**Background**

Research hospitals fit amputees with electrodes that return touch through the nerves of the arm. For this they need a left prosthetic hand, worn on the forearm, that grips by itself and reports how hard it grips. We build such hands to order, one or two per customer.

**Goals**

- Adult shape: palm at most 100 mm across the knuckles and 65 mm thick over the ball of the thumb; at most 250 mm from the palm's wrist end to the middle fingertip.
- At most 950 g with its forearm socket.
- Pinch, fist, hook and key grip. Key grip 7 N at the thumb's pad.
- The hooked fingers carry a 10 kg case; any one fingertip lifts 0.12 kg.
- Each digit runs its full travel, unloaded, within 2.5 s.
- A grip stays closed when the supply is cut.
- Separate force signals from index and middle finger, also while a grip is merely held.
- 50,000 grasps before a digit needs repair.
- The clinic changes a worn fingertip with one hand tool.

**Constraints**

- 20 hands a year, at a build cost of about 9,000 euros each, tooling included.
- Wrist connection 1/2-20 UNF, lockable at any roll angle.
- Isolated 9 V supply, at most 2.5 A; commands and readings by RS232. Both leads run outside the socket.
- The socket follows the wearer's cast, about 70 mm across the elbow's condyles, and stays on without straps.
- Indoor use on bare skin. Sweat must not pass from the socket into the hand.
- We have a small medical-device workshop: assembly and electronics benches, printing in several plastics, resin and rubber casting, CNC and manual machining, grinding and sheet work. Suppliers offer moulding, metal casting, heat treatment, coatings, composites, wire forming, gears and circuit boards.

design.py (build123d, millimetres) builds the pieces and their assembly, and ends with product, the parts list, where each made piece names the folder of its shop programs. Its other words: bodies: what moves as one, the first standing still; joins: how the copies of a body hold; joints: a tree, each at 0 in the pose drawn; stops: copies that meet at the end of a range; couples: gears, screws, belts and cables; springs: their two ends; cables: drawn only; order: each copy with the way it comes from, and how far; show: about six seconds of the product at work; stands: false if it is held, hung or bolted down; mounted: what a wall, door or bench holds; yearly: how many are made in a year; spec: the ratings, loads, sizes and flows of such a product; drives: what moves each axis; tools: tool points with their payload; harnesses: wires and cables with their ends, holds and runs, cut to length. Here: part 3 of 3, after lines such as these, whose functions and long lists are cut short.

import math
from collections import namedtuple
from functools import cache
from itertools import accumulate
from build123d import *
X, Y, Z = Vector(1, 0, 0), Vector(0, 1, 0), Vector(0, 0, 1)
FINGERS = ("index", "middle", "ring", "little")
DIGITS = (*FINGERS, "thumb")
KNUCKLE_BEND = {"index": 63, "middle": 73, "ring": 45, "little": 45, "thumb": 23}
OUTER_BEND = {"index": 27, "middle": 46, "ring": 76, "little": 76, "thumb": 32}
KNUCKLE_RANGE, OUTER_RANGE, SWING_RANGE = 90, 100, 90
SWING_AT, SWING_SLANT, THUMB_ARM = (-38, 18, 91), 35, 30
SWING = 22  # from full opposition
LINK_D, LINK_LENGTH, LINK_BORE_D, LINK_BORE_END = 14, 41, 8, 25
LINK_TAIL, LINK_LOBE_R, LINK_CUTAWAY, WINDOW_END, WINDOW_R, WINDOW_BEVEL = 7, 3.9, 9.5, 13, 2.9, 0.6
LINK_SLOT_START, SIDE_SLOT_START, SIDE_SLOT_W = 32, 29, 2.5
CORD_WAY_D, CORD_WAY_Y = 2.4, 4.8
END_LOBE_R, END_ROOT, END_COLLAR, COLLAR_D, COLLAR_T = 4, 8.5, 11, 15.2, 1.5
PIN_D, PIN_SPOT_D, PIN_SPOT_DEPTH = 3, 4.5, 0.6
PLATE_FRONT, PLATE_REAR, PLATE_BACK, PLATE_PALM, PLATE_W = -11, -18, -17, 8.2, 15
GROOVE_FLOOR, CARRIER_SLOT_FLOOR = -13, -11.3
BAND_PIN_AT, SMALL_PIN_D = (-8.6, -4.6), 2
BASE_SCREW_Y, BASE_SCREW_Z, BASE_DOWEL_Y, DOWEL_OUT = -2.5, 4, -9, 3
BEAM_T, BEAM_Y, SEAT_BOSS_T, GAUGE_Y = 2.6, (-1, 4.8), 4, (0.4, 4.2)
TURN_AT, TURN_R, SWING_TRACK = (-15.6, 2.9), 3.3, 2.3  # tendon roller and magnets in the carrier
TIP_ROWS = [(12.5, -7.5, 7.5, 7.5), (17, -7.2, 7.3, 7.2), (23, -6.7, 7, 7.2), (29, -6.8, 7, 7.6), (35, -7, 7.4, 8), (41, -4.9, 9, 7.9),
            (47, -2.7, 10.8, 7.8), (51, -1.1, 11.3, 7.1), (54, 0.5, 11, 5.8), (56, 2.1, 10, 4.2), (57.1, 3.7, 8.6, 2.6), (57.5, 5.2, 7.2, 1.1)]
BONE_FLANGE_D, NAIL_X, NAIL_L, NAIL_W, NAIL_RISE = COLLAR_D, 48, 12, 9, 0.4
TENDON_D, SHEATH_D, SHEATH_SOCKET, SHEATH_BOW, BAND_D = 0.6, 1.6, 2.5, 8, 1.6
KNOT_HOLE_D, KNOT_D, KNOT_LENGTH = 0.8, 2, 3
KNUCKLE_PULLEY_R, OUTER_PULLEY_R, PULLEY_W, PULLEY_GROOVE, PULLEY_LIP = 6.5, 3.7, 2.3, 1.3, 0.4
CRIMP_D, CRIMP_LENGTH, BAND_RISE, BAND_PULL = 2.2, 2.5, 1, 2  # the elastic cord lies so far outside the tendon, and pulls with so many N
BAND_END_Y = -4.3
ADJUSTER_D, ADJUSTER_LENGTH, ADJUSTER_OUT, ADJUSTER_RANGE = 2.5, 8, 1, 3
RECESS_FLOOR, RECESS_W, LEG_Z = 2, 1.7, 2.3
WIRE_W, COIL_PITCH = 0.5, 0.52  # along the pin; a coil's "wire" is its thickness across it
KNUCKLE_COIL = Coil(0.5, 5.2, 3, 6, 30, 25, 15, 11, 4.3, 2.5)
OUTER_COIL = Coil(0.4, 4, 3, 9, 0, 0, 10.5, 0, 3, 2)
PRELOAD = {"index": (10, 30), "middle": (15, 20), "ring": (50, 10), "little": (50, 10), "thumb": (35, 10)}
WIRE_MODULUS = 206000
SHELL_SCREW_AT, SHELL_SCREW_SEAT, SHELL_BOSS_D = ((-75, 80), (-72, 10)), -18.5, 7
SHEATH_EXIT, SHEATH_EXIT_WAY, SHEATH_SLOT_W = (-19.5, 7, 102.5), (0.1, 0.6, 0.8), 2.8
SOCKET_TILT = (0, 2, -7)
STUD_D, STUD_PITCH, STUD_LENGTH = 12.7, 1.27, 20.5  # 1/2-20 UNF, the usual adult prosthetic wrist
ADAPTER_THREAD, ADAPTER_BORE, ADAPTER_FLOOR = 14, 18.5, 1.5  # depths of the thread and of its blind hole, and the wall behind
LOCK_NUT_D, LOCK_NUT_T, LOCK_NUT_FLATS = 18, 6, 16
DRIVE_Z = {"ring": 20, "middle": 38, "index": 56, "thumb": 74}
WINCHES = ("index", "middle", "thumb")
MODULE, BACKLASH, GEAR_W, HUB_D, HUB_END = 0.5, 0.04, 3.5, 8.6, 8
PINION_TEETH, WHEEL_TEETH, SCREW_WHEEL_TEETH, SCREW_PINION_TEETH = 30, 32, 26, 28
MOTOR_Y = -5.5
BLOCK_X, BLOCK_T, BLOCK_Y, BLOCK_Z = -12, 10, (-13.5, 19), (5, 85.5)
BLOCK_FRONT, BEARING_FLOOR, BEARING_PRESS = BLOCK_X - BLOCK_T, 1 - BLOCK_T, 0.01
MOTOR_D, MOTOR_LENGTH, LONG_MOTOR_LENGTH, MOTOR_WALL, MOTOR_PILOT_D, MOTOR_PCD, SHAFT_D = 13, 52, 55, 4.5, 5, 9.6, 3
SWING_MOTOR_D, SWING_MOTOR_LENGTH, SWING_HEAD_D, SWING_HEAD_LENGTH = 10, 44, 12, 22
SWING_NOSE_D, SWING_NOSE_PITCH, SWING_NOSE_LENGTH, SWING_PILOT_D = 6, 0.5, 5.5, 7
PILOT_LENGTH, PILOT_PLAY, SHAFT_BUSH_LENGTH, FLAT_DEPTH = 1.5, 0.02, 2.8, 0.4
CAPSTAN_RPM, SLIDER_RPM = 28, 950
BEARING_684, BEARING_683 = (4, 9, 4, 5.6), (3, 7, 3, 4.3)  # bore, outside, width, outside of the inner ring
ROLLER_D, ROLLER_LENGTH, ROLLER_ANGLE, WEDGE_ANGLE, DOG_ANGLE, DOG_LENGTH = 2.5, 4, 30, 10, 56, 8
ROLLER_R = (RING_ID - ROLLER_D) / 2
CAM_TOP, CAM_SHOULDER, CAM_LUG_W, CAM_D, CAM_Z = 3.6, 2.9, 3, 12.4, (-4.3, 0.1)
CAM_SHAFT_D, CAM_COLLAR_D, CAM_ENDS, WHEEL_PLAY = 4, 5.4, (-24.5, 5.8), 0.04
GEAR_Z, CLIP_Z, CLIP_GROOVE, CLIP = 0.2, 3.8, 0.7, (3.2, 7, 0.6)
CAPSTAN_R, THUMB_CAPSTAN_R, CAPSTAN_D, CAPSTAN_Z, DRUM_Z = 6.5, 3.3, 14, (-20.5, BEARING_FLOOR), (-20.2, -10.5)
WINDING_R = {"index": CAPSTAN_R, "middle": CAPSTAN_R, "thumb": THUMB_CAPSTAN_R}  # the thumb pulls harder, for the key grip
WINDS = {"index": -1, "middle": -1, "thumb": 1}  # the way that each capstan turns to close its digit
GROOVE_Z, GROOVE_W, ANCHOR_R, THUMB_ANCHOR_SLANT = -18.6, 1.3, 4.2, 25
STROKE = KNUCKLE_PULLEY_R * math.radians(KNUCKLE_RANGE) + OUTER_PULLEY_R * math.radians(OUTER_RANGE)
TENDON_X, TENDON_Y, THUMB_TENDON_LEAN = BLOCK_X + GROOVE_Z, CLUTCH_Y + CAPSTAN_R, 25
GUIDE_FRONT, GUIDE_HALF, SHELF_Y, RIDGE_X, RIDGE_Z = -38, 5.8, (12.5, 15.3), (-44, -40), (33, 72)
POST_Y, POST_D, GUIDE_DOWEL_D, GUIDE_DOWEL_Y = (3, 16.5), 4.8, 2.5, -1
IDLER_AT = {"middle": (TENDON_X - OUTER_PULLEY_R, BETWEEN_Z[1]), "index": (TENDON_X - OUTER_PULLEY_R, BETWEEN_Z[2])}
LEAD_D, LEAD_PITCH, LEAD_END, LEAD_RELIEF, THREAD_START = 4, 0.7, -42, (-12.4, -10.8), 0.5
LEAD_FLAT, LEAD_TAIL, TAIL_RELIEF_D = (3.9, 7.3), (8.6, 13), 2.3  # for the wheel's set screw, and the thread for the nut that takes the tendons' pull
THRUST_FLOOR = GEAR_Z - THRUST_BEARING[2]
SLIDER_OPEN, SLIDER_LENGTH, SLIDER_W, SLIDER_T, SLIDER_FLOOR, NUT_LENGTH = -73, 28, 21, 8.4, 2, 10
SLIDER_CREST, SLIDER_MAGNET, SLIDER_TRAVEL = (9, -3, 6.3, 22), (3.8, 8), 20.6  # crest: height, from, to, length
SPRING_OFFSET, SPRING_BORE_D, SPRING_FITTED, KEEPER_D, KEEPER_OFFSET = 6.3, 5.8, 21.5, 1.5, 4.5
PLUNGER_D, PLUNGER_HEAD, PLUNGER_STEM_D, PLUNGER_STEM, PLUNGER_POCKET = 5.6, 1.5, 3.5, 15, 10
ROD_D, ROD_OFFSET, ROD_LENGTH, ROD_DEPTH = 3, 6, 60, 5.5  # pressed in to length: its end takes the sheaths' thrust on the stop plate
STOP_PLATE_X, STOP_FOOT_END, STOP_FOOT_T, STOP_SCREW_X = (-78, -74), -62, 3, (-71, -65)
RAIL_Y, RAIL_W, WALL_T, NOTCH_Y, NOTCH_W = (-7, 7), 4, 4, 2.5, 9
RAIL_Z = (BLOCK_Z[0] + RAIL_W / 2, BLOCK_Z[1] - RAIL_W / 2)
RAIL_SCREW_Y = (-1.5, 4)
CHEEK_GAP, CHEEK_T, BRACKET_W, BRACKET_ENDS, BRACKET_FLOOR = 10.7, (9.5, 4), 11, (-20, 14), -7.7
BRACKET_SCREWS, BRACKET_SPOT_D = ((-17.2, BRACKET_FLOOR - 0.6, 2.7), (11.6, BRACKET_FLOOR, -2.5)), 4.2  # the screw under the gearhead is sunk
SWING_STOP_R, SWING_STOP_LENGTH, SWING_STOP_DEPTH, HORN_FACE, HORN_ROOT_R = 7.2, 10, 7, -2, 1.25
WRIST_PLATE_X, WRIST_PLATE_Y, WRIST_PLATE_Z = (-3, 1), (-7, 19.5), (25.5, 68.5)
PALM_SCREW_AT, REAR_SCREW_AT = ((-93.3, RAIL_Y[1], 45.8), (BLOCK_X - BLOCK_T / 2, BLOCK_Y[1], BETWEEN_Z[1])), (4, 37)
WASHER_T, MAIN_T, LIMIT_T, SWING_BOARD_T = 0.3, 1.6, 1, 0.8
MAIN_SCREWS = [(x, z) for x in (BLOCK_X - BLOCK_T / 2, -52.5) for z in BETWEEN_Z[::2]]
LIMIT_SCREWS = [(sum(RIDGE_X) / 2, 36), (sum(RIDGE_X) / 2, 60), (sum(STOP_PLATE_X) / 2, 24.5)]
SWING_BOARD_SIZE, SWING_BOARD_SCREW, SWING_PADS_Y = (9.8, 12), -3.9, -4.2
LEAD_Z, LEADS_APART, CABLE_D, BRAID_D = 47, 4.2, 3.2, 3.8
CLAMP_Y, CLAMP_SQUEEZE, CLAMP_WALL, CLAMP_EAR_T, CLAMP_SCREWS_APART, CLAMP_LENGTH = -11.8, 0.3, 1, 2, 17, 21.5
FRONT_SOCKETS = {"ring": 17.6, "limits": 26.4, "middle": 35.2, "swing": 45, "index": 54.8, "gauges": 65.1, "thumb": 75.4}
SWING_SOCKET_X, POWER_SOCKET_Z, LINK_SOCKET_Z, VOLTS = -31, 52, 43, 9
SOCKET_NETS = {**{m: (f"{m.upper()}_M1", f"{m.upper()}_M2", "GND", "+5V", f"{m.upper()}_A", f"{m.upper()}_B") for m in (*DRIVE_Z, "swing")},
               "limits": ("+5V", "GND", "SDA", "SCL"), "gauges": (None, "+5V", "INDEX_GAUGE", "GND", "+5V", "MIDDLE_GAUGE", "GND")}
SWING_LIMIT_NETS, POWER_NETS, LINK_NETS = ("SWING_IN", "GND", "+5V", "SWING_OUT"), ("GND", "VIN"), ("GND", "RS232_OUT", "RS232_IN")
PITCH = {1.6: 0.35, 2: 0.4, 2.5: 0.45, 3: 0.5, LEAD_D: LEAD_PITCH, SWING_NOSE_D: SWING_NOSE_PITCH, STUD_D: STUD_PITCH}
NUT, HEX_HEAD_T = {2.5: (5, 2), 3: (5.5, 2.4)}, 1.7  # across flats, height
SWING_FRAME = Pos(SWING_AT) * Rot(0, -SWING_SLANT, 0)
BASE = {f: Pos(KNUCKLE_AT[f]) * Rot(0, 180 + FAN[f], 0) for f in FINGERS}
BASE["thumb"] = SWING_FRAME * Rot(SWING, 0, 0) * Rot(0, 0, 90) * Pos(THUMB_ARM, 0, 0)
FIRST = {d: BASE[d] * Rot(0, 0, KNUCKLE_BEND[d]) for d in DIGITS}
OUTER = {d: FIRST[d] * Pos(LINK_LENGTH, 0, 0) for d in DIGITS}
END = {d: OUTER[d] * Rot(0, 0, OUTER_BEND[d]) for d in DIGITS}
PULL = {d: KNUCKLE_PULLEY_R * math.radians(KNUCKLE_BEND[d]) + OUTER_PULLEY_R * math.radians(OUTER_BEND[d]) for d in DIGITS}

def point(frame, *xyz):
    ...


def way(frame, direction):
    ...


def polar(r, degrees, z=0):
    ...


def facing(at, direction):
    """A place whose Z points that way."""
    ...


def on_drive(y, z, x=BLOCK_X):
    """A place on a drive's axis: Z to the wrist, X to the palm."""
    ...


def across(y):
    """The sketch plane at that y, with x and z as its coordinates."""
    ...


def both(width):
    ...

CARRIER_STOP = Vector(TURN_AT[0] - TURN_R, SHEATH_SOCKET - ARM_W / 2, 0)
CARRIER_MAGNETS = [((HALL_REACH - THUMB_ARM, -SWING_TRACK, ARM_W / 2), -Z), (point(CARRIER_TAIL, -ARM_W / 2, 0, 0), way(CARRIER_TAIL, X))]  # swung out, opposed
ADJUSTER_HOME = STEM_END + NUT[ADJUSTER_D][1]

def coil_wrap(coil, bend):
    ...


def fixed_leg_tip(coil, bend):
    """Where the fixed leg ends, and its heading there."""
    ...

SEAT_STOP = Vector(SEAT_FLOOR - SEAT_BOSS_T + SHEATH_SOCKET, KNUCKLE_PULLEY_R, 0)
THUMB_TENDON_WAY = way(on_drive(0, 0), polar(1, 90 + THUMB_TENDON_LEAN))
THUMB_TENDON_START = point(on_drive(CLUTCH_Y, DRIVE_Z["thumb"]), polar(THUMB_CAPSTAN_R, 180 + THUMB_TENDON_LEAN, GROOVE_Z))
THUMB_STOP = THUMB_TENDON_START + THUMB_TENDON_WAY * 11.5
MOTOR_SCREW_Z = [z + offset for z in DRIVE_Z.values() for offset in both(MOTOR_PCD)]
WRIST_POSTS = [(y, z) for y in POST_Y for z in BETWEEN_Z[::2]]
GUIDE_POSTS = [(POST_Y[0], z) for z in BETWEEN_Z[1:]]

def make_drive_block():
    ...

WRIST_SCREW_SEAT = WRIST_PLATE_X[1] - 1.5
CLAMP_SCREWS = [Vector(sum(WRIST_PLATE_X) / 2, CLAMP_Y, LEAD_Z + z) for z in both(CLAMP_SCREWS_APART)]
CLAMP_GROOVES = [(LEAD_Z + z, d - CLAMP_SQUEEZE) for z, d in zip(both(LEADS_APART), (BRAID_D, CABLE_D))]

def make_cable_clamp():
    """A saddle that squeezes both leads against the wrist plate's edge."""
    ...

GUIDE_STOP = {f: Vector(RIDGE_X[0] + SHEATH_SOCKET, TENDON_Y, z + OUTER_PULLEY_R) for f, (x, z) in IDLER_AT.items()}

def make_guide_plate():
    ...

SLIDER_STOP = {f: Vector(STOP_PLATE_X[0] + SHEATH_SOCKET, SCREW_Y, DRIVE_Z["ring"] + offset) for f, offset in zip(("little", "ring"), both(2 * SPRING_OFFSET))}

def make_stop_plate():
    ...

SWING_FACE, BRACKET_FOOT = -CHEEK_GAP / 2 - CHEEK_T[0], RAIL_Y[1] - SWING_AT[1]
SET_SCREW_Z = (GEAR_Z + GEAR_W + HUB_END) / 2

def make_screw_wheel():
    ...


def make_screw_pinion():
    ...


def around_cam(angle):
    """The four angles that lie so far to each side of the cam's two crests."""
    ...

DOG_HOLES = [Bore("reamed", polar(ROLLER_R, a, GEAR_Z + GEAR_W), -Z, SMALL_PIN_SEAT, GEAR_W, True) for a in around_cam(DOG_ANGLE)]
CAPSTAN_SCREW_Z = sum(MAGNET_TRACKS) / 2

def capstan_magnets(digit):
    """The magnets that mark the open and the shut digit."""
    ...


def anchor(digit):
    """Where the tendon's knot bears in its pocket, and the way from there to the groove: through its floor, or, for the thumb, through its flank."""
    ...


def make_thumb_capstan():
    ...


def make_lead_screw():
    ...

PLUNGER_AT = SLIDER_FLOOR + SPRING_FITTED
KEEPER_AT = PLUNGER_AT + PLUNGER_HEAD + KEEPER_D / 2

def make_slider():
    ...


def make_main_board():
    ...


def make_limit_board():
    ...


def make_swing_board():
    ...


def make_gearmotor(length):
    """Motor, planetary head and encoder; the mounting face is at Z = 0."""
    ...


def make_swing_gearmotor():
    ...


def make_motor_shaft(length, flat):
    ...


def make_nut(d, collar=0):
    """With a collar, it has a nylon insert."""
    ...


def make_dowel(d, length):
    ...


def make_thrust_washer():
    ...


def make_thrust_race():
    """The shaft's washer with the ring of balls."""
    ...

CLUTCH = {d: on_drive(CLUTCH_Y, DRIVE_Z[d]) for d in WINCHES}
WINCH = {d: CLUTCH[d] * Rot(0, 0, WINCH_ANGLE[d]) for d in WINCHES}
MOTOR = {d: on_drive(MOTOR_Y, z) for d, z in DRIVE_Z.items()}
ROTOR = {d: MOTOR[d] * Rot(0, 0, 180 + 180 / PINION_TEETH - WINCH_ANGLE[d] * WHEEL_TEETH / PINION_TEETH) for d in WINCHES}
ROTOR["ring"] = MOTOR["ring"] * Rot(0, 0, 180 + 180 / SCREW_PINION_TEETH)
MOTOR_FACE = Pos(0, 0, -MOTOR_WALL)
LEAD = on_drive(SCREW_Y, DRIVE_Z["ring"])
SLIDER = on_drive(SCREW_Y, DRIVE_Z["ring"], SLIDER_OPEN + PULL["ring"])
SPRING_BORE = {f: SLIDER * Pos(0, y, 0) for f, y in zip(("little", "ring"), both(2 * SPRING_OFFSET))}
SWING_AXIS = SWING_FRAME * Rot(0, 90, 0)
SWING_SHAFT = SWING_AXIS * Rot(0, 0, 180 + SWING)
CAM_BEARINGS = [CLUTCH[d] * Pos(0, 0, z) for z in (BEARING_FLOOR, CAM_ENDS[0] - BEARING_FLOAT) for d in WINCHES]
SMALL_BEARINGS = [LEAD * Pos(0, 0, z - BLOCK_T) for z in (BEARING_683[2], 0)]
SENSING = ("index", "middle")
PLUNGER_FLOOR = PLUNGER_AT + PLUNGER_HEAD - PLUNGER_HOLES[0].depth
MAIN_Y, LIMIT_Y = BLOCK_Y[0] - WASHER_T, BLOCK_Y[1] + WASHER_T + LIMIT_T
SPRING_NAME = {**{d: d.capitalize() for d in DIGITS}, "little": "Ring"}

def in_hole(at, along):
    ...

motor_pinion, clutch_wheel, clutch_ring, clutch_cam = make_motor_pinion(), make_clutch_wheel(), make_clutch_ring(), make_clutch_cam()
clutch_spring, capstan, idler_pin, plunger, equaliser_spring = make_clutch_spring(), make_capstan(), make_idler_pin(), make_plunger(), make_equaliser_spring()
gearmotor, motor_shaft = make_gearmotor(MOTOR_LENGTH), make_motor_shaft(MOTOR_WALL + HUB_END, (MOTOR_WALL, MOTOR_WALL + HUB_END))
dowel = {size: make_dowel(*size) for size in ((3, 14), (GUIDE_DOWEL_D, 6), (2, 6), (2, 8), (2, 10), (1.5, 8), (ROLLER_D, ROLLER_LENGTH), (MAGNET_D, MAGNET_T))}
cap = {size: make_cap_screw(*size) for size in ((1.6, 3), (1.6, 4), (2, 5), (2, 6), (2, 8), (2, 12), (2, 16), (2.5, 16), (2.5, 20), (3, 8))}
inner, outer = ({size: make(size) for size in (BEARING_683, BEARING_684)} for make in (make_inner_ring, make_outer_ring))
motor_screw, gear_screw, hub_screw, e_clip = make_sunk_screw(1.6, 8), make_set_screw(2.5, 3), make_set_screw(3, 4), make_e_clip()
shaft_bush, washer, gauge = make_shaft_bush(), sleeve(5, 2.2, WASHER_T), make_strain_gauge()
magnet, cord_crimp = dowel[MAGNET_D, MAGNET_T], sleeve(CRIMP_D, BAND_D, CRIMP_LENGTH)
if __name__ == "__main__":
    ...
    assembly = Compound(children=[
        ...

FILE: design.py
        SWING_AXIS * Pos(0, 0, SWING_FACE) * make_swing_gearmotor(),  # Swing motor-1
        SWING_SHAFT * Pos(0, 0, SWING_FACE) * make_motor_shaft(CHEEK_GAP + sum(CHEEK_T), (-SWING_FACE - 3, -SWING_FACE + 3)),  # Swing motor shaft-1
        *[SWING_FRAME * facing(seat, Y) * cap[2, 8] for seat in BRACKET_SCREWS],  # Bracket screw
        SWING_FRAME * Pos(0, BRACKET_FLOOR, 0) * Rot(-90, 0, 0) * make_swing_board(),  # Swing board-1
        SWING_FRAME * facing((0, BRACKET_FLOOR + SWING_BOARD_T, SWING_BOARD_SCREW), Y) * cap[1.6, 3],  # Swing board screw-1
        Pos() * make_drive_block(),  # Drive block-1
        *[MOTOR[d] * MOTOR_FACE * gearmotor for d in WINCHES],  # Capstan motor
        *[ROTOR[d] * MOTOR_FACE * motor_shaft for d in WINCHES],  # Capstan motor shaft
        MOTOR["ring"] * MOTOR_FACE * make_gearmotor(LONG_MOTOR_LENGTH),  # Slider motor-1
        ROTOR["ring"] * MOTOR_FACE * motor_shaft,  # Slider motor shaft-1
        *[on_drive(MOTOR_Y, z) * motor_screw for z in MOTOR_SCREW_Z],  # Motor screw
        *[ROTOR[d] * motor_pinion for d in WINCHES],  # Motor pinion
        *[MOTOR[d] * shaft_bush for d in WINCHES],  # Shaft bush
        ROTOR["ring"] * make_screw_pinion(),  # Screw pinion-1
        LEAD * make_screw_wheel(),  # Screw wheel-1
        *[hub * facing((SHAFT_D / 2 - FLAT_DEPTH + 3, 0, SET_SCREW_Z), X) * gear_screw for hub in (*ROTOR.values(), LEAD)],  # Gear set screw
        *[CLUTCH[d] * clutch_ring for d in WINCHES],  # Clutch ring
        *[WINCH[d] * clutch_cam for d in WINCHES],  # Clutch cam
        *[WINCH[d] * Pos(polar(ROLLER_R, a, CAM_Z[0])) * dowel[ROLLER_D, ROLLER_LENGTH] for d in WINCHES for a in around_cam(ROLLER_ANGLE)],  # Clutch roller
        *[WINCH[d] * Rot(0, 0, a) * facing(polar(ROLLER_R, 90 + ROLLER_ANGLE, CAM_Z[0] + ROLLER_LENGTH / 2) + X * ROLLER_D / 2, X) * clutch_spring for d in WINCHES for a in (0, 180)],  # Clutch spring
        *[WINCH[d] * clutch_wheel for d in WINCHES],  # Clutch wheel
        *[WINCH[d] * Pos(hole.at - Z * DOG_LENGTH) * dowel[2, DOG_LENGTH] for d in WINCHES for hole in DOG_HOLES],  # Dog pin
        *[WINCH[d] * Pos(0, 0, CLIP_Z) * Rot(0, 0, 180) * e_clip for d in WINCHES],  # Wheel clip
        *[WINCH[d] * capstan for d in WINCHES[:2]],  # Capstan
        WINCH["thumb"] * make_thumb_capstan(),  # Thumb capstan-1
        *[WINCH[d] * facing((CAM_SHAFT_D / 2 - FLAT_DEPTH + 4, 0, CAPSTAN_SCREW_Z), X) * hub_screw for d in WINCHES],  # Hub set screw
        BASE["thumb"] * Pos(-THUMB_ARM, 0, SHAFT_D / 2 - FLAT_DEPTH + 4) * hub_screw,  # Hub set screw
        *[WINCH[d] * in_hole(at, along) * magnet for d in WINCHES for at, along in capstan_magnets(d)],  # Magnet
        *[BASE["thumb"] * in_hole(at, along) * magnet for at, along in CARRIER_MAGNETS],  # Magnet
        SLIDER * in_hole((SLIDER_CREST[0], *SLIDER_MAGNET), -X) * magnet,  # Magnet
        *[place * outer[BEARING_684] for place in CAM_BEARINGS],  # Cam bearing outer
        *[place * inner[BEARING_684] for place in CAM_BEARINGS],  # Cam bearing inner
        *[place * outer[BEARING_683] for place in SMALL_BEARINGS],  # Small bearing outer
        *[place * inner[BEARING_683] for place in SMALL_BEARINGS],  # Small bearing inner
        Pos() * make_guide_plate(),  # Guide plate-1
        *[facing((x, SHELF_Y[1], z), Y) * idler_pin for x, z in IDLER_AT.values()],  # Idler pin
        *[facing((GUIDE_FRONT, y, z), -X) * cap[2.5, 20] for y, z in GUIDE_POSTS],  # Guide screw
        *[on_drive(GUIDE_DOWEL_Y, z, BLOCK_FRONT - DOWEL_OUT) * dowel[GUIDE_DOWEL_D, 6] for _, z in GUIDE_POSTS],  # Guide dowel
        LEAD * make_lead_screw(),  # Lead screw-1
        LEAD * Pos(0, 0, THRUST_FLOOR) * make_thrust_washer(),  # Thrust bearing outer-1
        LEAD * Pos(0, 0, THRUST_FLOOR) * make_thrust_race(),  # Thrust bearing inner-1
        LEAD * Pos(0, 0, HUB_END) * make_nut(SHAFT_D, 1.6),  # Thrust nut-1
        SLIDER * make_slider(),  # Slider-1
        *[bore * Pos(0, 0, SLIDER_FLOOR) * equaliser_spring for bore in SPRING_BORE.values()],  # Equaliser spring
        *[bore * Pos(0, 0, PLUNGER_AT) * plunger for bore in SPRING_BORE.values()],  # Plunger
        *[SLIDER * facing((-4, y, KEEPER_AT), X) * dowel[1.5, 8] for y in both(2 * KEEPER_OFFSET)],  # Keeper pin
        LEAD * Pos(ROD_OFFSET, 0, ROD_DEPTH - BLOCK_T - ROD_LENGTH) * make_dowel(ROD_D, ROD_LENGTH),  # Guide rod-1
        Pos() * make_stop_plate(),  # Stop plate-1
        *[facing((x, RAIL_Y[1] + STOP_FOOT_T, RAIL_Z[0]), Y) * cap[2, 6] for x in STOP_SCREW_X],  # Stop screw
        *[on_drive(y, z) * cap[2, 16] for y in RAIL_SCREW_Y for z in RAIL_Z],  # Rail screw
        *[on_drive(y, z, WRIST_SCREW_SEAT) * cap[2.5, 16] for y, z in WRIST_POSTS],  # Wrist screw
        Location(across(MAIN_Y)) * make_main_board(),  # Main board-1
        Location(across(LIMIT_Y)) * make_limit_board(),  # Limit board-1
        *[facing((x, BLOCK_Y[0], z), -Y) * washer for x, z in MAIN_SCREWS],  # Board washer
        *[facing((x, BLOCK_Y[1], z), Y) * washer for x, z in LIMIT_SCREWS],  # Board washer
        *[facing((x, MAIN_Y - MAIN_T, z), -Y) * cap[2, 6] for x, z in MAIN_SCREWS],  # Main board screw
        *[facing((x, LIMIT_Y, z), Y) * cap[2, 5] for x, z in LIMIT_SCREWS],  # Limit board screw
        Pos() * make_cable_clamp(),  # Cable clamp-1
        *[facing(at - Y * CLAMP_EAR_T, -Y) * cap[2, 6] for at in CLAMP_SCREWS],  # Clamp screw
        *[facing((x, SHELL_SCREW_SEAT, z), -Y) * cap[2, 12] for x, z in SHELL_SCREW_AT],  # Back screw
        on_drive(*REAR_SCREW_AT, WRIST_PLATE_X[1] + 2.5) * cap[2, 6],  # Rear screw-1
        *[facing(Vector(at) + Y * 4, Y) * cap[2, 8] for at in PALM_SCREW_AT],  # Palm screw
    ])


# The product
def copies(name, *numbers):
    return [f"{name}-{n}" for n in numbers]


def first(name, count):
    return copies(name, *range(1, count + 1))


def nth(name, k, each):
    """The copies of the k-th unit, where each unit has so many."""
    return copies(name, *range(each * (k - 1) + 1, each * k + 1))


def made(material, finish, *names, **more):
    return {name: {"folder": name.lower().replace(" ", "_"), "material": material, "finish": finish, **more} for name in names}


def bought(what, *names, **more):
    return {name: {"bought": what, **more} for name in names}


def put(what, direction=None, travel=12):
    return {"put": what if isinstance(what, list) else [what], **({} if direction is None else {"from": direction, "travel": travel})}


def hinge(name, on, moves, frame, **more):
    return {"name": name, "type": "hinge", "on": on, "moves": moves, "at": frame.position, "axis": way(frame, Z), **more}


def on(body, frame, at, heading):
    return [body, point(frame, at), way(frame, heading)]


def round_pulley(body, frame, r, angle, sense, z=0):
    return on(body, frame, polar(r, angle, z), polar(1, angle + 90 * sense))


def wrist_thread(male, end):
    return [{"male": male, "d": STUD_D, "pitch": STUD_PITCH, "from": [0, 0, 0], "to": [0, 0, end]}]


def bearing(size, n):
    return [f"{size} bearing outer-{n}", f"{size} bearing inner-{n}"]

CAPSTAN_MOTOR = f"brushed DC motor 13 x 19, 9 V 1 W, planetary head 491:1, 0.3 N m, 0.45 N m peak, {CAPSTAN_RPM} rpm unloaded, magnetic encoder"
SLIDER_MOTOR = f"brushed DC motor 13 x 31, 9 V 4.5 W, planetary head 16:1, 0.045 N m, 0.09 N m peak, {SLIDER_RPM} rpm unloaded, magnetic encoder"
SWING_MOTOR = "brushed DC motor 10 x 16, 9 V 0.5 W, 12 mm planetary head 1024:1, 0.3 N m, 0.45 N m peak, 15 rpm unloaded, magnetic encoder, long shaft"
FACE_THREADS = [{"male": False, "d": 1.6, "pitch": PITCH[1.6], "from": [0, y, 0], "to": [0, y, -4]} for y in both(MOTOR_PCD)]
pieces = {
    **made("aluminium 6061-T6", "polished aluminium", "Knuckle base", "Thumb carrier", "First link", "End link"),
    **made("aluminium 7075-T6", "aluminium", "Palm frame", "Drive block", "Guide plate", "Stop plate", "Swing bracket", "Wrist plate",
           "Capstan", "Thumb capstan", "Sheath seat", "Cable clamp"),
    **made("resin", "#b5b291 plastic", "Back shell", "Palm shell"),  # translucent
    **made("PA12", "#c4c0a0 plastic", "Tip bone"),
    **made("silicone", "#c4c0a0 plastic", "Soft tip"),
    **made("rubber EPDM", "#c4c0a0 plastic", "Palm pad"),
    **made("PA12", "#d28c4c paint", "Socket", "Socket cap"),
    **made("acetal (POM)", "black plastic", "Knuckle pulley", "Small pulley"),
    **made("PET", "white plastic", "Slider",
           threads=[{"male": False, "d": LEAD_D, "pitch": LEAD_PITCH, "from": [0, 0, SLIDER_LENGTH - NUT_LENGTH], "to": [0, 0, SLIDER_LENGTH]}]),
    **made("stainless steel 303", "stainless steel", "Lead screw",
           threads=[{"male": True, "d": LEAD_D, "pitch": LEAD_PITCH, "from": [0, 0, LEAD_END], "to": [0, 0, LEAD_RELIEF[0]]},
                    {"male": True, "d": SHAFT_D, "pitch": PITCH[SHAFT_D], "from": [0, 0, LEAD_TAIL[0]], "to": [0, 0, LEAD_TAIL[1]]}]),
    **made("stainless steel 303", "stainless steel", "Wrist stud", threads=wrist_thread(True, STUD_LENGTH)),
    **made("stainless steel 303", "stainless steel", "Wrist nut", threads=wrist_thread(False, -LOCK_NUT_T)),
    **made("aluminium 6061-T6", "aluminium", "Socket adapter", threads=wrist_thread(False, ADAPTER_THREAD)),
    **made("stainless steel 303", "stainless steel", "Motor pinion", "Screw pinion", "Idler pin"),
    **made("brass C360", "brass", "Clutch wheel", "Screw wheel", "Plunger"),
    **made("phosphor bronze", "bronze", "Joint bush", "Shaft bush", "Tendon roller"),
    **made("bearing steel 100Cr6", "steel", "Clutch ring", "Clutch cam"),
    **made("spring steel", "steel", "Clutch spring", "Equaliser spring", *(f"{SPRING_NAME[d]} {joint} spring" for d in DRIVE_Z for joint in ("knuckle", "outer"))),
    **made("FR4", "green plastic", "Main board", "Limit board"),
    **made("FR4", "black plastic", "Swing board"),
    **bought(CAPSTAN_MOTOR, "Capstan motor", material="steel", finish="blackened steel", grams=34, threads=FACE_THREADS),
    **bought(CAPSTAN_MOTOR, "Capstan motor shaft", material="steel", finish="steel", grams=1),
    **bought(SLIDER_MOTOR, "Slider motor", material="steel", finish="blackened steel", grams=37, threads=FACE_THREADS),
    **bought(SLIDER_MOTOR, "Slider motor shaft", material="steel", finish="steel", grams=1),
    **bought(SWING_MOTOR, "Swing motor", material="steel", finish="steel", grams=29,
             threads=[{"male": True, "d": SWING_NOSE_D, "pitch": SWING_NOSE_PITCH, "from": [0, 0, PILOT_LENGTH], "to": [0, 0, SWING_NOSE_LENGTH]}]),
    **bought(SWING_MOTOR, "Swing motor shaft", material="steel", finish="steel", grams=1.3),
    **bought("vented hexagon screw M2.5x8, bore 0.8", "Tendon adjuster", material="stainless steel 304", finish="stainless steel", grams=0.5,
             threads=[{"male": True, "d": ADJUSTER_D, "pitch": PITCH[ADJUSTER_D], "from": [0, 0, 0], "to": [0, 0, -ADJUSTER_LENGTH]}]),
    **bought("countersunk socket screw M1.6x8", "Motor screw", material="steel", finish="blackened steel", grams=0.1,
             threads=[{"male": True, "d": 1.6, "pitch": PITCH[1.6], "from": [0, 0, -1], "to": [0, 0, -8]}]),
    **bought("half-bridge foil strain gauge 1000 ohm, grids along and across, sealed, with lead", "Strain gauge", material="polyimide", finish="#b06a20 plastic", grams=0.02),
    **bought("crimp ferrule 2.2 x 2.5 for 1.6 cord", "Cord crimp", material="copper", finish="copper", grams=0.04),
    **bought("grooved pin ISO 8740 1.5 x 8", "Keeper pin", material="steel", finish="steel", grams=0.11),
    **bought("grooved pin ISO 8740 3 x 16", "Stud pin", material="stainless steel 303", finish="stainless steel", grams=0.9),
    **bought("needle roller 2.5 x 4, hardened and ground", "Clutch roller", material="bearing steel 100Cr6", finish="steel", grams=0.15),
    **bought("thrust ball bearing F3-8M, 3 x 8 x 3.5", "Thrust bearing outer", "Thrust bearing inner", material="bearing steel 100Cr6", finish="steel", grams=0.4),
    **bought("BEARING 684", "Cam bearing outer", "Cam bearing inner"), **bought("BEARING 683", "Small bearing outer", "Small bearing inner"),
    **bought("ISO2338 3x14", "Joint pin", finish="stainless steel"), **bought("ISO2338 2x8", "Band pin", finish="stainless steel"),
    **bought("ISO2338 2x10", "Roller pin", finish="stainless steel"), **bought(f"ISO2338 2x{DOG_LENGTH}", "Dog pin"),
    **bought(f"ISO2338 {PIN_D}x{SWING_STOP_LENGTH}", "Swing stop pin", finish="stainless steel"),
    **bought("ISO2338 2x6", "Base dowel"), **bought(f"ISO2338 {GUIDE_DOWEL_D}x6", "Guide dowel"), **bought("ISO2338 3x60", "Guide rod"),
    **bought("ISO4032 M2.5", "Adjuster nut"), **bought("ISO10511 M3", "Thrust nut"),
    **bought("ISO4762 M1.6x3", "Swing board screw"), **bought("ISO4762 M1.6x4", "Tip screw", finish="stainless steel"), **bought("ISO4762 M2x5", "Limit board screw"),
    **bought("ISO4762 M2x6", "Stop screw", "Main board screw", "Rear screw", "Clamp screw"), **bought("ISO4762 M2x8", "Base screw", "Bracket screw", "Palm screw"),
    **bought("ISO4762 M2x12", "Back screw"), **bought("ISO4762 M2x16", "Rail screw"), **bought("ISO4762 M2.5x16", "Wrist screw"),
    **bought("ISO4762 M2.5x20", "Guide screw"), **bought("ISO4762 M3x8", "Adapter screw"), **bought("ISO4026 M2x4", "Dowel screw"), **bought("ISO4026 M2.5x3", "Gear set screw"),
    **bought("ISO4026 M3x4", "Hub set screw"), **bought("DIN6799 3.2", "Wheel clip"), **bought("MAGNET 2x1", "Magnet"), **bought("NYLON M2", "Board washer"),
}

SWING_WAY, FOREARM_WAY = way(SWING_FRAME, X), way(Rot(SOCKET_TILT), X)
bodies = {"palm": ["Palm frame-1"],
          "thumb carrier": ["Thumb carrier-1", "Tendon roller-1", "Roller pin-1", "Swing stop pin-1", "Swing motor shaft-1", "Hub set screw-4", "Magnet-7", "Magnet-8"]}
joints = [hinge("thumb swing", "palm", "thumb carrier", SWING_AXIS, range=[-SWING, SWING_RANGE - SWING])]
# The swing holds by its gearhead's ratio. At rest its servo gives 25 mA at most: that bears the 0.26 N m of the hand's hardest pinch,
# and a push from the side runs the gearhead back at about 0.35 N m, under its peak. Rated is the motor's 0.07 A, peak the bridge's limit.
drives = [{"joint": "thumb swing", "by": ["Swing motor-1", "Swing motor shaft-1"], "rated": 0.2, "peak": 0.36, "speed": 90}]
joins, stops, couples, springs, cables, order = [], [], [], [], [], []

# One tendon bends both joints of a digit against their springs, as a differential does: when the first link meets what it grips, the end link goes on.
# Rated and peak pull in N at the digit, after the losses in gears and sheath. The thumb's peak gives a key grip of 7.4 N.
TENDON_PULL = {"index": (30, 45), "middle": (30, 45), "ring": (27, 35), "little": (27, 35), "thumb": (66, 100)}
TENDON_SPEED = {"ring": SLIDER_RPM / 60 * SCREW_PINION_TEETH / SCREW_WHEEL_TEETH * LEAD_PITCH,
                **{d: CAPSTAN_RPM / 60 * PINION_TEETH / WHEEL_TEETH * math.tau * r for d, r in WINDING_R.items()}}
TENDON_IN_DIGIT = {}
MAKE_WAY = {"thumb outer": {"after": {"index knuckle": -KNUCKLE_BEND["index"], "middle knuckle": -KNUCKLE_BEND["middle"]}}}  # the tips meet in a pinch
for k, d in enumerate(DIGITS, 1):
    root, base = ("thumb carrier", "Thumb carrier-1") if d == "thumb" else ("palm", f"Knuckle base-{k}")
    link, end, link_body, end_body = f"First link-{k}", f"End link-{k}", f"{d} first link", f"{d} end link"
    bushes, pins = nth("Joint bush", k, 4), nth("Joint pin", k, 2)
    coils = [f"{SPRING_NAME[d]} {joint} spring-{1 + (d == 'little')}" for joint in ("knuckle", "outer")]
    bodies[root] += [*bushes[:2], f"Knuckle pulley-{k}", f"Band pin-{k}", coils[0]]
    bodies[link_body] = [link, pins[0], *bushes[2:], f"Small pulley-{k}", coils[1]]
    bodies[end_body] = [end, pins[1], f"Tip bone-{k}", f"Soft tip-{k}", f"Tip screw-{k}", f"Tendon adjuster-{k}", f"Adjuster nut-{k}", f"Cord crimp-{k}"]
    joins += [*([bush, host, "glue"] for bush, host in zip(bushes, (base, base, link, link))), [pins[0], link, "press"], [pins[1], end, "press"],
              [f"Band pin-{k}", base, "press"], [f"Soft tip-{k}", f"Tip bone-{k}", "overmould"]]
    motor = [f"Capstan {part}-{WINCHES.index(d) + 1}" if d in WINCHES else f"Slider {part}-1" for part in ("motor", "motor shaft")]
    for name, fixed, moving, frame, bend, full, r, pair, coil, copy in (
            (f"{d} knuckle", root, link_body, BASE[d], KNUCKLE_BEND[d], KNUCKLE_RANGE, KNUCKLE_PULLEY_R, [link, base], KNUCKLE_COIL, coils[0]),
            (f"{d} outer", link_body, end_body, OUTER[d], OUTER_BEND[d], OUTER_RANGE, OUTER_PULLEY_R, [end, link], OUTER_COIL, coils[1])):
        leader = f"{'ring' if d == 'little' else d} knuckle"
        joints.append(hinge(name, fixed, moving, frame, range=[-bend, full - bend], **MAKE_WAY.get(name, {})))
        stops.append({"joint": name, "at": -bend, "between": pair})
        if name == leader:
            drives.append({"joint": name, "by": motor, "rated": TENDON_PULL[d][0] * r / 1000, "peak": TENDON_PULL[d][1] * r / 1000,
                           "speed": round(full * TENDON_SPEED[d] / STROKE), "brake": True})
        tip = polar(coil.r, bend + coil.moving_lean - 90, LEG_Z) + polar(coil.moving_leg, bend + coil.moving_lean)
        springs.append({"copy": copy, "from": [fixed, point(frame, fixed_leg_tip(coil, bend)[0])], "to": [moving, point(frame, tip)]})
    # The tendon takes a turn round each pulley. The cord lies over their backs, from a whipped eye on the band pin to its crimp;
    # it is stretched, and with the springs it holds the digit straight against its weight.
    TENDON_IN_DIGIT[d] = [*(round_pulley(root, BASE[d], KNUCKLE_PULLEY_R, a, -1, (a + 90) / 600) for a in (90, 20, -50, -115, -176)),
                          round_pulley(link_body, FIRST[d], KNUCKLE_PULLEY_R, 86, -1, -0.3),
                          *(round_pulley(link_body, OUTER[d], OUTER_PULLEY_R, a, -1, -(a + 90) / 600) for a in (85, 25, -40, -105, -166)),
                          round_pulley(end_body, END[d], OUTER_PULLEY_R, 65, -1, 0.3), on(end_body, END[d], (END_ROOT + 0.5, 0, 0), X),
                          on(end_body, END[d], (ADJUSTER_HOME + ADJUSTER_OUT + HEX_HEAD_T + KNOT_LENGTH, 0, 0), X)]
    over_knuckle, over_outer = KNUCKLE_PULLEY_R + BAND_RISE, OUTER_PULLEY_R + BAND_RISE
    cables.append({"name": f"{d} elastic return cord", "d": BAND_D, "finish": "black rubber cord", "through": [
        *(round_pulley(root, BASE[d] * Pos(BAND_PIN_AT), (SMALL_PIN_D + BAND_D) / 2, a, 1) for a in (25, 105, 185, 262)), round_pulley(root, BASE[d], over_knuckle, -98, 1),
        round_pulley(link_body, FIRST[d], over_knuckle, -79, 1), on(link_body, FIRST[d], (WINDOW_END, -CORD_WAY_Y - 0.3, 0), X),
        round_pulley(link_body, OUTER[d], over_outer, -92, 1), round_pulley(end_body, END[d], over_outer, -88, 1),
        on(end_body, END[d], (END_ROOT, BAND_END_Y, 0), X), on(end_body, END[d], (END_COLLAR + 2, BAND_END_Y, 0), X)]})
    ahead, side = way(BASE[d], X), way(BASE[d], Z)
    if d == "thumb":
        fittings = [put("Tendon roller-1", way(BASE[d], Y)), put("Roller pin-1", side), put("Swing stop pin-1", SWING_WAY),
                    *(put(f"Magnet-{n}", way(BASE[d], -along)) for n, (_, along) in enumerate(CARRIER_MAGNETS, 7))]
    elif d in SENSING:
        fittings = [{"group": f"{d} sensor", "steps": [put(f"Sheath seat-{k}"), put(f"Strain gauge-{k}", ahead)]}, put(f"@{d} sensor", -ahead)]
    else:
        fittings = [put(f"Sheath seat-{k}", -ahead)]
    order.append({"group": d, "steps": [
        put(base), put(bushes[0], side), put(bushes[1], -side), put(f"Band pin-{k}", side), *fittings, put(coils[0], side), put(f"Knuckle pulley-{k}", ahead, 16),
        {"group": link_body, "steps": [put(link), put(bushes[2], side), put(bushes[3], -side)]}, put(f"@{link_body}", way(FIRST[d], X), 26), put(pins[0], side, 16),
        put(coils[1], side), put(f"Small pulley-{k}", way(FIRST[d], X)), put(end, way(END[d], X), 18), put(pins[1], side, 16), put(f"Cord crimp-{k}", way(END[d], X), 16),
        {"group": f"{d} adjuster", "steps": [put(f"Tendon adjuster-{k}"), put(f"Adjuster nut-{k}", way(END[d], -X))]}, put(f"@{d} adjuster", way(END[d], X)),
        {"group": f"{d} tip", "steps": [put(f"Tip bone-{k}"), put(f"Soft tip-{k}", way(END[d], X), 46)]}, put(f"@{d} tip", way(END[d], X), 22),
        put(f"Tip screw-{k}", way(END[d], Y))]})

order.append(put("Palm frame-1"))
for k, f in enumerate(FINGERS, 1):
    joins += [[f"Base dowel-{k}", "Palm frame-1", "press"], [f"Sheath seat-{k}", f"Knuckle base-{k}", "glue"]]
    order += [put(f"Base dowel-{k}", way(BASE[f], X)), put(f"@{f}", way(BASE[f], X), 60), put(f"Dowel screw-{k}", -Y),
              put(nth("Base screw", k, 2), way(BASE[f], -X))]

drive_steps = [put("Drive block-1"), *(put(bearing("Cam", n), X) for n in (1, 2, 3)), put(first("Clutch ring", 3), X),
               *(put(bearing("Small", n), -X) for n in (1, 2)), put(first("Guide dowel", 2), -X), put("Guide rod-1", -X),
               *(put([f"Capstan motor-{n}", f"Capstan motor shaft-{n}"], -X, 22) for n in (1, 2, 3)),
               put(["Slider motor-1", "Slider motor shaft-1"], -X, 22), put(first("Motor screw", 8), X), put(first("Shaft bush", 3), X)]
for k, d in reversed([*enumerate(WINCHES, 1)]):  # the thumb's first, while a key reaches its set screws
    wheel, cam, rollers, dogs = f"Clutch wheel-{k}", f"Clutch cam-{k}", nth("Clutch roller", k, 4), nth("Dog pin", k, 4)
    capstan_copy = "Thumb capstan-1" if d == "thumb" else f"Capstan-{k}"
    bodies[f"{d} winch"] = [cam, wheel, capstan_copy, *rollers, *dogs, *nth("Clutch spring", k, 2), *nth("Magnet", k, 2), f"Wheel clip-{k}",
                            f"Hub set screw-{k}", *copies("Cam bearing inner", k, k + 3)]
    bodies[f"{d} pinion"] = [f"Capstan motor shaft-{k}", f"Motor pinion-{k}", f"Gear set screw-{k}"]
    joints += [hinge(f"{d} capstan", "palm", f"{d} winch", CLUTCH[d]), hinge(f"{d} motor", "palm", f"{d} pinion", MOTOR[d])]
    couples += [{"follows": f"{d} capstan", "drive": f"{d} knuckle", "ratio": WINDS[d] * KNUCKLE_PULLEY_R / WINDING_R[d], "cable": True},
                {"follows": f"{d} motor", "drive": f"{d} capstan", "ratio": -WHEEL_TEETH / PINION_TEETH, "between": [f"Motor pinion-{k}", wheel]}]
    joins += [[f"Clutch ring-{k}", "Drive block-1", "press"], [f"Cam bearing outer-{k}", "Drive block-1", "press"], [f"Cam bearing outer-{k + 3}", "Guide plate-1", "press"],
              [f"Shaft bush-{k}", "Drive block-1", "glue"], *([dog, wheel, "press"] for dog in dogs), *([m, capstan_copy, "glue"] for m in nth("Magnet", k, 2))]
    drive_steps += [put(cam, X, 28), put(rollers, X), put(nth("Clutch spring", k, 2), X),
                    {"group": f"{d} wheel", "steps": [put(wheel), put(dogs, -X)]}, put(f"@{d} wheel", X), put(f"Wheel clip-{k}", way(WINCH[d], X)),
                    put(f"Motor pinion-{k}", X), put(f"Gear set screw-{k}", way(ROTOR[d], X), 6),
                    {"group": f"{d} capstan", "steps": [put(capstan_copy),
                                                        *(put(m, way(WINCH[d], -along)) for m, (_, along) in zip(nth("Magnet", k, 2), capstan_magnets(d)))]},
                    put(f"@{d} capstan", -X, 50), put(f"Hub set screw-{k}", way(WINCH[d], X))]

bodies |= {"slider": ["Slider-1", "Magnet-9", *first("Equaliser spring", 2), *first("Keeper pin", 2)],
           "lead screw": ["Lead screw-1", "Screw wheel-1", "Thrust nut-1", "Thrust bearing inner-1", "Gear set screw-5", *first("Small bearing inner", 2)],
           "screw pinion": ["Slider motor shaft-1", "Screw pinion-1", "Gear set screw-4"]}
joints += [{"name": "slider", "type": "slide", "on": "palm", "moves": "slider", "at": point(SLIDER, ROD_OFFSET, 0, SLIDER_LENGTH / 2), "axis": X},
           hinge("lead screw", "palm", "lead screw", LEAD), hinge("slider motor", "palm", "screw pinion", MOTOR["ring"])]
couples += [{"follows": "slider", "drive": "ring knuckle", "ratio": math.radians(KNUCKLE_PULLEY_R), "cable": True},
            {"follows": "little knuckle", "drive": "slider", "ratio": 1 / math.radians(KNUCKLE_PULLEY_R), "cable": True},
            {"follows": "lead screw", "drive": "slider", "ratio": -360 / LEAD_PITCH, "between": ["Lead screw-1", "Slider-1"]},
            {"follows": "slider motor", "drive": "lead screw", "ratio": -SCREW_WHEEL_TEETH / SCREW_PINION_TEETH, "between": ["Screw pinion-1", "Screw wheel-1"]}]
for k, (f, bore) in enumerate(SPRING_BORE.items(), 1):
    bodies[f"{f} plunger"] = [f"Plunger-{k}"]
    joints.append({"name": f"{f} equaliser", "type": "slide", "on": "slider", "moves": f"{f} plunger", "at": point(bore, 0, 0, PLUNGER_AT), "axis": -X,
                   "range": [0, SPRING_FITTED - PLUNGER_STEM]})
    stops += [{"joint": f"{f} equaliser", "at": 0, "between": [f"Plunger-{k}", f"Keeper pin-{k}"]},
              {"joint": f"{f} equaliser", "at": SPRING_FITTED - PLUNGER_STEM, "between": [f"Plunger-{k}", "Slider-1"]}]
    springs.append({"copy": f"Equaliser spring-{k}", "from": ["slider", point(bore, 0, 0, SLIDER_FLOOR)], "to": [f"{f} plunger", point(bore, 0, 0, PLUNGER_AT)]})

# Tendons of braided, pre-stretched UHMWPE cord, 600 N breaking load and 350 N at the knots, from the drive through a PTFE-lined coiled sheath to the end link.
# Each is knotted into its plunger, or into its capstan with one dead turn before the guide plate goes on, and threaded to its adjuster once the drives are in.
# The sheaths of index and middle hang in a free bow, so they push on the gauged seats with the whole of the tendon's tension.
for d in DIGITS:
    seat = [on("palm", BASE[d], SEAT_STOP - X * x, X) for x in (SHEATH_SOCKET, 0)]
    if d in WINCHES:
        knot, along = anchor(d)
        pull = [on(f"{d} winch", WINCH[d], knot + along * run, along) for run in (-KNOT_LENGTH, 3.8)]
    if d == "thumb":
        roller = BASE[d] * Pos(TURN_AT)
        pull += [*(round_pulley("thumb winch", WINCH[d], THUMB_CAPSTAN_R, a, -1, GROOVE_Z + (a + 200) / 600) for a in range(-40, -410, -52)),
                 ["palm", THUMB_TENDON_START, THUMB_TENDON_WAY]]
        sheath = [["palm", THUMB_STOP, THUMB_TENDON_WAY], ["palm", THUMB_STOP + THUMB_TENDON_WAY * 3, THUMB_TENDON_WAY], ["palm", (-25.5, 0, 94.5), (0.7, 0.35, 0.6)],
                  ["palm", SHEATH_EXIT, SHEATH_EXIT_WAY], ["palm", (-21.5, 19, 110), (-0.35, 0.93, 0.05)],
                  on("thumb carrier", BASE[d], CARRIER_STOP + (1.5, -10), polar(1, 98)), *(on("thumb carrier", BASE[d], CARRIER_STOP - Y * y, Y) for y in (SHEATH_SOCKET, 0))]
        beyond = [round_pulley("thumb carrier", roller, TURN_R, a, -1) for a in (180, 92)]
    elif d in WINCHES:
        x, z = IDLER_AT[d]
        pull += [*(round_pulley(f"{d} winch", WINCH[d], CAPSTAN_R, a, 1, GROOVE_Z + (a - 85) / 700) for a in range(-115, 290, 50)),
                 round_pulley("palm", CLUTCH[d], CAPSTAN_R, 0, 1, GROOVE_Z),
                 ["palm", (TENDON_X, TENDON_Y, z), Z], ["palm", (x, TENDON_Y, z + OUTER_PULLEY_R), -X]]
        mouth = GUIDE_STOP[d] - X * SHEATH_SOCKET
        chord = seat[0][1] - mouth
        sheath = [["palm", GUIDE_STOP[d], -X], ["palm", mouth, -X], ["palm", mouth + chord / 2 - Y * SHEATH_BOW, chord.normalized()], *seat]
        beyond = []
    else:
        pull = [*(on(f"{d} plunger", SPRING_BORE[d], (0, 0, PLUNGER_FLOOR + z), -Z) for z in (KNOT_LENGTH, 0)), on("slider", SPRING_BORE[d], (0, 0, 0), -Z)]
        sheath, beyond = [["palm", SLIDER_STOP[d], -X], ["palm", SLIDER_STOP[d] - X * SHEATH_SOCKET, -X], *seat], []
    cables += [{"name": f"{d} Bowden sheath", "d": SHEATH_D, "finish": "stainless steel", "through": sheath},
               {"name": f"{d} tendon", "d": TENDON_D, "finish": "grey plastic cord", "through": pull + sheath + beyond + TENDON_IN_DIGIT[d]}]

joins += [*([f"Strain gauge-{k}", f"Sheath seat-{k}", "glue"] for k in (1, 2)), *([pin, "Thumb carrier-1", "press"] for pin in ("Roller pin-1", "Swing stop pin-1")),
          ["Magnet-7", "Thumb carrier-1", "glue"], ["Magnet-8", "Thumb carrier-1", "glue"], ["Magnet-9", "Slider-1", "glue"],
          *([copy, "Drive block-1", "press"] for copy in (*first("Small bearing outer", 2), *first("Guide dowel", 2), "Guide rod-1")),
          *([ring, "Lead screw-1", "glue"] for ring in first("Small bearing inner", 2)),  # retaining compound, which sets after the thrust nut is adjusted
          *([f"Joint bush-{n}", "Swing bracket-1", "glue"] for n in (21, 22)), *([f"Idler pin-{n}", "Guide plate-1", "press"] for n in (1, 2)),
          *([f"Keeper pin-{n}", "Slider-1", "press"] for n in (1, 2)), ["Palm pad-1", "Palm shell-1", "glue"],
          ["Wrist stud-1", "Wrist plate-1", "glue"], ["Stud pin-1", "Wrist plate-1", "press"],
          ["Socket adapter-1", "Socket-1", "glue"], ["Socket cap-1", "Socket-1", "glue"]]
drive_steps += [
    {"group": "equaliser", "steps": [put("Slider-1"), put("Magnet-9", Y), put(first("Equaliser spring", 2), X, 30), put(first("Plunger", 2), X, 23),
                                     put(first("Keeper pin", 2), -Y), put("Lead screw-1", X, 24)]},
    put("@equaliser", -X, 50), put(bearing("Thrust", 1), X, 18), put("Screw wheel-1", X, 16), put("Thrust nut-1", X), put("Gear set screw-5", Y, 6),
    put("Screw pinion-1", X), put("Gear set screw-4", way(ROTOR["ring"], X), 6),
    {"group": "guide", "steps": [put("Guide plate-1"), *(put(bearing("Cam", n), X, 16) for n in (4, 5, 6)), put(copies("Small pulley", 6, 7), Y), put(first("Idler pin", 2), Y)]},
    put("@guide", -X, 50), put(first("Guide screw", 2), -X, 24)]
order += [
    {"group": "swing unit", "steps": [put("Swing bracket-1"),
                                      *({"put": [f"Joint bush-{n}"], "path": [SWING_WAY * run, Y * 12]} for n, run in ((21, 4), (22, -4))),
                                      put("Swing board-1", Y, 16), put("Swing board screw-1", Y)]},
    put("@swing unit", Y), put(first("Bracket screw", 2), Y), put("@thumb", way(SWING_FRAME, Z), 30),
    put(["Swing motor-1", "Swing motor shaft-1"], -SWING_WAY, 24), put("Hub set screw-4", way(BASE["thumb"], Z)),
    put("Stop plate-1", Y), put(first("Stop screw", 2), Y),
    {"group": "drives", "steps": drive_steps}, put("@drives", X, 60), put(first("Rail screw", 4), X, 18),
    {"group": "wrist", "steps": [put("Wrist plate-1"), put("Wrist stud-1", X, 15), put("Stud pin-1", -Y, 24)]}, put("@wrist", X), put(first("Wrist screw", 4), X, 42),
    put(first("Board washer", 4), -Y), put("Main board-1", -Y), put(first("Main board screw", 4), -Y),
    put(copies("Board washer", 5, 6, 7), Y), put("Limit board-1", Y), put(first("Limit board screw", 3), Y),
    put("Cable clamp-1", -Y), put(first("Clamp screw", 2), -Y), put("Back shell-1", -Y, 40), put(first("Back screw", 2), -Y, 18), put("Rear screw-1", X),
    {"group": "palm cover", "steps": [put("Palm shell-1"), put("Palm pad-1", Y)]}, {"put": ["@palm cover"], "path": [Y * 16, (X - Z) * 80]},
    put(first("Palm screw", 2), Y, 24),
    {"group": "socket", "steps": [put("Socket-1"), {"put": ["Socket adapter-1"], "path": [X * 12, FOREARM_WAY * 210]},
                                  put(first("Adapter screw", 4), -X, 18), put("Socket cap-1", -FOREARM_WAY)]},
    put("Wrist nut-1", X, 22), put("@socket", X, 15)]


def curl(digit, travel):
    """The two bends of a free digit with so much tendon wound in: both joints then ask the same pull."""
    lines = []
    for coil, r, bend, preload in zip((KNUCKLE_COIL, OUTER_COIL), (KNUCKLE_PULLEY_R, OUTER_PULLEY_R), (KNUCKLE_BEND, OUTER_BEND), PRELOAD[digit]):
        length = coil.r * math.radians(coil_wrap(coil, bend[digit])) + (coil.fixed_leg + coil.moving_leg) / 3
        rate = WIRE_MODULUS * WIRE_W * coil.wire ** 3 / (12 * length)
        lines.append(((rate * math.radians(preload) + BAND_PULL * (r + BAND_RISE)) / r, rate / r ** 2))  # N when straight, N for each mm
    (knuckle_start, knuckle_rise), (outer_start, outer_rise) = lines
    share = (outer_start - knuckle_start + outer_rise * travel) / (knuckle_rise + outer_rise)
    share = min(max(share, 0, travel - OUTER_PULLEY_R * math.radians(OUTER_RANGE)), travel, KNUCKLE_PULLEY_R * math.radians(KNUCKLE_RANGE))
    return round(math.degrees(share / KNUCKLE_PULLEY_R)), round(math.degrees((travel - share) / OUTER_PULLEY_R))


def grasp(seconds, swing, **travels):
    move = {"thumb swing": swing - SWING}
    for digit, travel in travels.items():
        knuckle_bend, outer_bend = curl(digit, travel)
        move |= {f"{digit} knuckle": knuckle_bend - KNUCKLE_BEND[digit], f"{digit} outer": outer_bend - OUTER_BEND[digit]}
    move.pop("little knuckle", None)  # it follows the ring finger's
    return {"move": move, "seconds": seconds}


show = [grasp(1, SWING, **dict.fromkeys(DIGITS, 0)), grasp(0.8, SWING_RANGE),  # open hand
        grasp(1.4, SWING_RANGE, **dict.fromkeys(FINGERS, 14), thumb=4),  # hook
        grasp(1.1, 0, **dict.fromkeys(FINGERS, 3), thumb=0),
        grasp(0.6, 0, **dict.fromkeys(FINGERS, 7), thumb=2),  # round a bottle
        grasp(0.7, SWING, **{d: PULL[d] for d in FINGERS}), grasp(0.5, SWING, thumb=PULL["thumb"])]  # pinch

# Electrics
# +9V: from an isolated supply outside, 2 A with all motors stalled, by the supply cable to J9 and the fuse; it feeds the three double bridges. Switching it off stops all drives,
#      and the clutches and the lead screw keep the digits bent.
# +5V: from the regulator on the main board, 0.2 A, for controllers, encoders, Hall switches and gauges.
# Each bridge's shunt holds its motor to what the gearing bears.
# Ring and little 0.75 A (J1) and middle 0.28 A (J3): bridge U2, controller U3. Swing 0.13 A (J4) and index 0.28 A (J5): U4, U5.
# Thumb 0.28 A (J7): U6, U7. Each motor's lead also carries its encoder.
# End switches: eight on the limit board, by I2C to J2; two on the swing board, to J8. Tendon force gauges: to J6 and the amplifiers U8, U9, which U7 zeroes; 45 N gives 1.3 V.
# Commands and sensor readings: RS232 on J10.
MOTOR_AMPS, MOTOR_COLOURS = {"ring": 0.55, "middle": 0.12, "swing": 0.07, "index": 0.12, "thumb": 0.12}, ("red", "black", "blue", "orange", "yellow", "green")


def front_socket(name):
    return {"board": "Main board-1", "ref": f"J{list(FRONT_SOCKETS).index(name) + 1}", "keyed": "a flag on each lead names its socket"}


def wires(nets, colours, far="far", first_pin=1, amps=()):
    return [[net, f"main.{first_pin + k}", f"{far}.{k + 1}", f"AWG32 PTFE {colour}", (*amps, *[0.02] * len(nets))[k]] for k, (net, colour) in enumerate(zip(nets, colours))]

def lead(name, main, far, length, points, cores):
    return {"name": name, "after": "Limit board screw-1", "ends": {"main": main, "far": far}, "runs": [["main", length, *points, "far"]], "wires": cores}


harnesses = []
for d, z in DRIVE_Z.items():
    motor, length = (f"Capstan motor-{WINCHES.index(d) + 1}", MOTOR_LENGTH) if d in WINCHES else ("Slider motor-1", LONG_MOTOR_LENGTH)
    tail = BLOCK_X - MOTOR_WALL - length
    harnesses.append(lead(f"{d.capitalize()} motor", front_socket(d), {"on": motor, "by": "lead", "at": (tail, MOTOR_Y, z), "out": -X, "row": Z, "pitch": 0.8},
                          length - 26.5, [(tail - 7, -11, (z + FRONT_SOCKETS[d]) / 2)], wires(SOCKET_NETS[d], MOTOR_COLOURS, amps=[MOTOR_AMPS[d]] * 2)))
SWING_TAIL = point(SWING_FRAME, SWING_FACE - SWING_MOTOR_LENGTH + 3, -SWING_MOTOR_D / 2, 0)
harnesses += [
    lead("Swing motor", front_socket("swing"), {"on": "Swing motor-1", "by": "lead", "at": SWING_TAIL, "out": -Y, "row": SWING_WAY, "pitch": 0.8},
         50, [(-83, 1, 56), (-81, -9, 49), (-74, -16, 45.5)], wires(SOCKET_NETS["swing"], MOTOR_COLOURS, amps=[MOTOR_AMPS["swing"]] * 2)),
    lead("Limits", front_socket("limits"), {"board": "Limit board-1", "ref": "J1"},
         70, [(-74, -17, 29), (-81, -12, 35), (-81, 0, 40), (-72, 14, 42)], wires(SOCKET_NETS["limits"], ("orange", "blue", "white", "violet"))),
    lead("Swing limits", {"board": "Main board-1", "ref": "J8"}, {"board": "Swing board-1", "ref": "J1", "out": -Y},
         36, [(-39, -2, 93.5), (-34, -12, 91)], wires(SWING_LIMIT_NETS, ("white", "black", "grey", "white")))]

# The gauges' leads are sleeved and glued in the grooves of the knuckle bases, and go in by the slots of the back shell.
gauges = {"name": "Gauges", "after": "Limit board screw-1", "ends": {"main": front_socket("gauges")}, "holds": {}, "runs": [], "wires": []}
for k, f in enumerate(SENSING):
    groove, back = GROOVE_FLOOR + 0.9, way(BASE[f], -Y)
    gauges["ends"][f] = {"on": f"Strain gauge-{k + 1}", "by": "lead", "at": point(BASE[f], groove, GAUGE_Y[0], 0), "out": back, "row": way(BASE[f], Z), "pitch": 0.7}
    gauges["holds"][f"{f} groove"] = {"by": "glue", "on": f"Knuckle base-{k + 1}", "at": point(BASE[f], groove, -10, 0), "along": back}
    gauges["runs"].append({"via": [f, 10.5, f"{f} groove", (40, 50)[k], point(BASE[f], groove - 1, PLATE_BACK - 0.8, 0),
                                   point(BASE[f], PLATE_REAR, PLATE_BACK - 2.5, 0), (-76, -17.5, FRONT_SOCKETS["gauges"] + (4, -4)[k]), "main"], "cover": "grey shrink"})
    gauges["wires"] += wires(SOCKET_NETS["gauges"][3 * k + 1:3 * k + 4], ("grey", "white", "grey"), f, 3 * k + 2)
harnesses.append(gauges)

# Two black cables are clamped to the wrist plate and run on outside the socket; the link's has a braided sleeve.
for (name, ref, kind, nets, colours, amps, inside, outside, cover, points), (z, width) in zip((
        ("Link", "J10", "3x0.05 black cable", LINK_NETS, ("black", "yellow", "green"), 0.01, 23, 104, {"cover": "braid"},
         [(15, -10, 38), (21, -12, 27), (32, -21, 24), (49, -36, 24), (81, -54, 25)]),
        ("Supply", "J9", "2x0.22 black cable", POWER_NETS, ("black", "red"), 1.2, 23.5, 134, {},
         [(15, -12, 45), (19, -7, 35), (23, -6, 24), (35, -9, 18), (67, -23, 10), (100, -42, 10)])), CLAMP_GROOVES):
    harnesses.append({
        "name": name, "after": "Limit board screw-1",
        "ends": {"main": {"board": "Main board-1", "ref": ref}, "far": {"by": "open", "at": points[-1], "out": (Vector(points[-2]) - Vector(points[-1])).normalized()}},
        "holds": {"clamp": {"by": "Cable clamp-1", "at": (sum(WRIST_PLATE_X) / 2, CLAMP_Y - width / 2, z), "along": X, "after": "Clamp screw-1"}},
        "runs": [["main", inside, "clamp"], {"via": ["clamp", outside, *points[:-1], "far"], **cover}],
        "cables": [{"kind": kind, "d": CABLE_D, "from": "main", "to": "far",
                    "cores": [[net, str(pin), str(pin), colour, amps] for pin, (net, colour) in enumerate(zip(nets, colours), 1)]}]})

product = {
    "name": "Sensory prosthetic hand, left",
    "yearly": 20,
    "pieces": pieces, "bodies": bodies, "joins": joins, "joints": joints, "stops": stops, "couples": couples, "springs": springs,
    "drives": drives, "cables": cables, "harnesses": harnesses, "order": order, "show": show,
    "tools": [{"on": f"Soft tip-{k}", "at": point(END[f], *TIP_ROWS[-3][::2], 0), "payload_kg": 0.12} for k, f in enumerate(FINGERS, 1)],
    "stands": False, "mounted": ["Socket-1"],
    "spec": {"grams": 640 + 130,  # the hand, and an estimate for the socket with its adapter
             "volts": VOLTS, "mates": [["Wrist stud-1", "1/2-20"]],
             "loads": [{"on": "Soft tip-5", "newtons": 7, "way": way(END["thumb"], -Y), "at": point(END["thumb"], NAIL_X, TIP_ROWS[6][2], 0)},  # key grip
                       *({"on": f"First link-{k}", "newtons": 25, "way": -X, "at": point(FIRST[f], LINK_SLOT_START - 1, LINK_D / 2, 0)}  # a 10 kg case
                         for k, f in enumerate(FINGERS, 1))]},
}
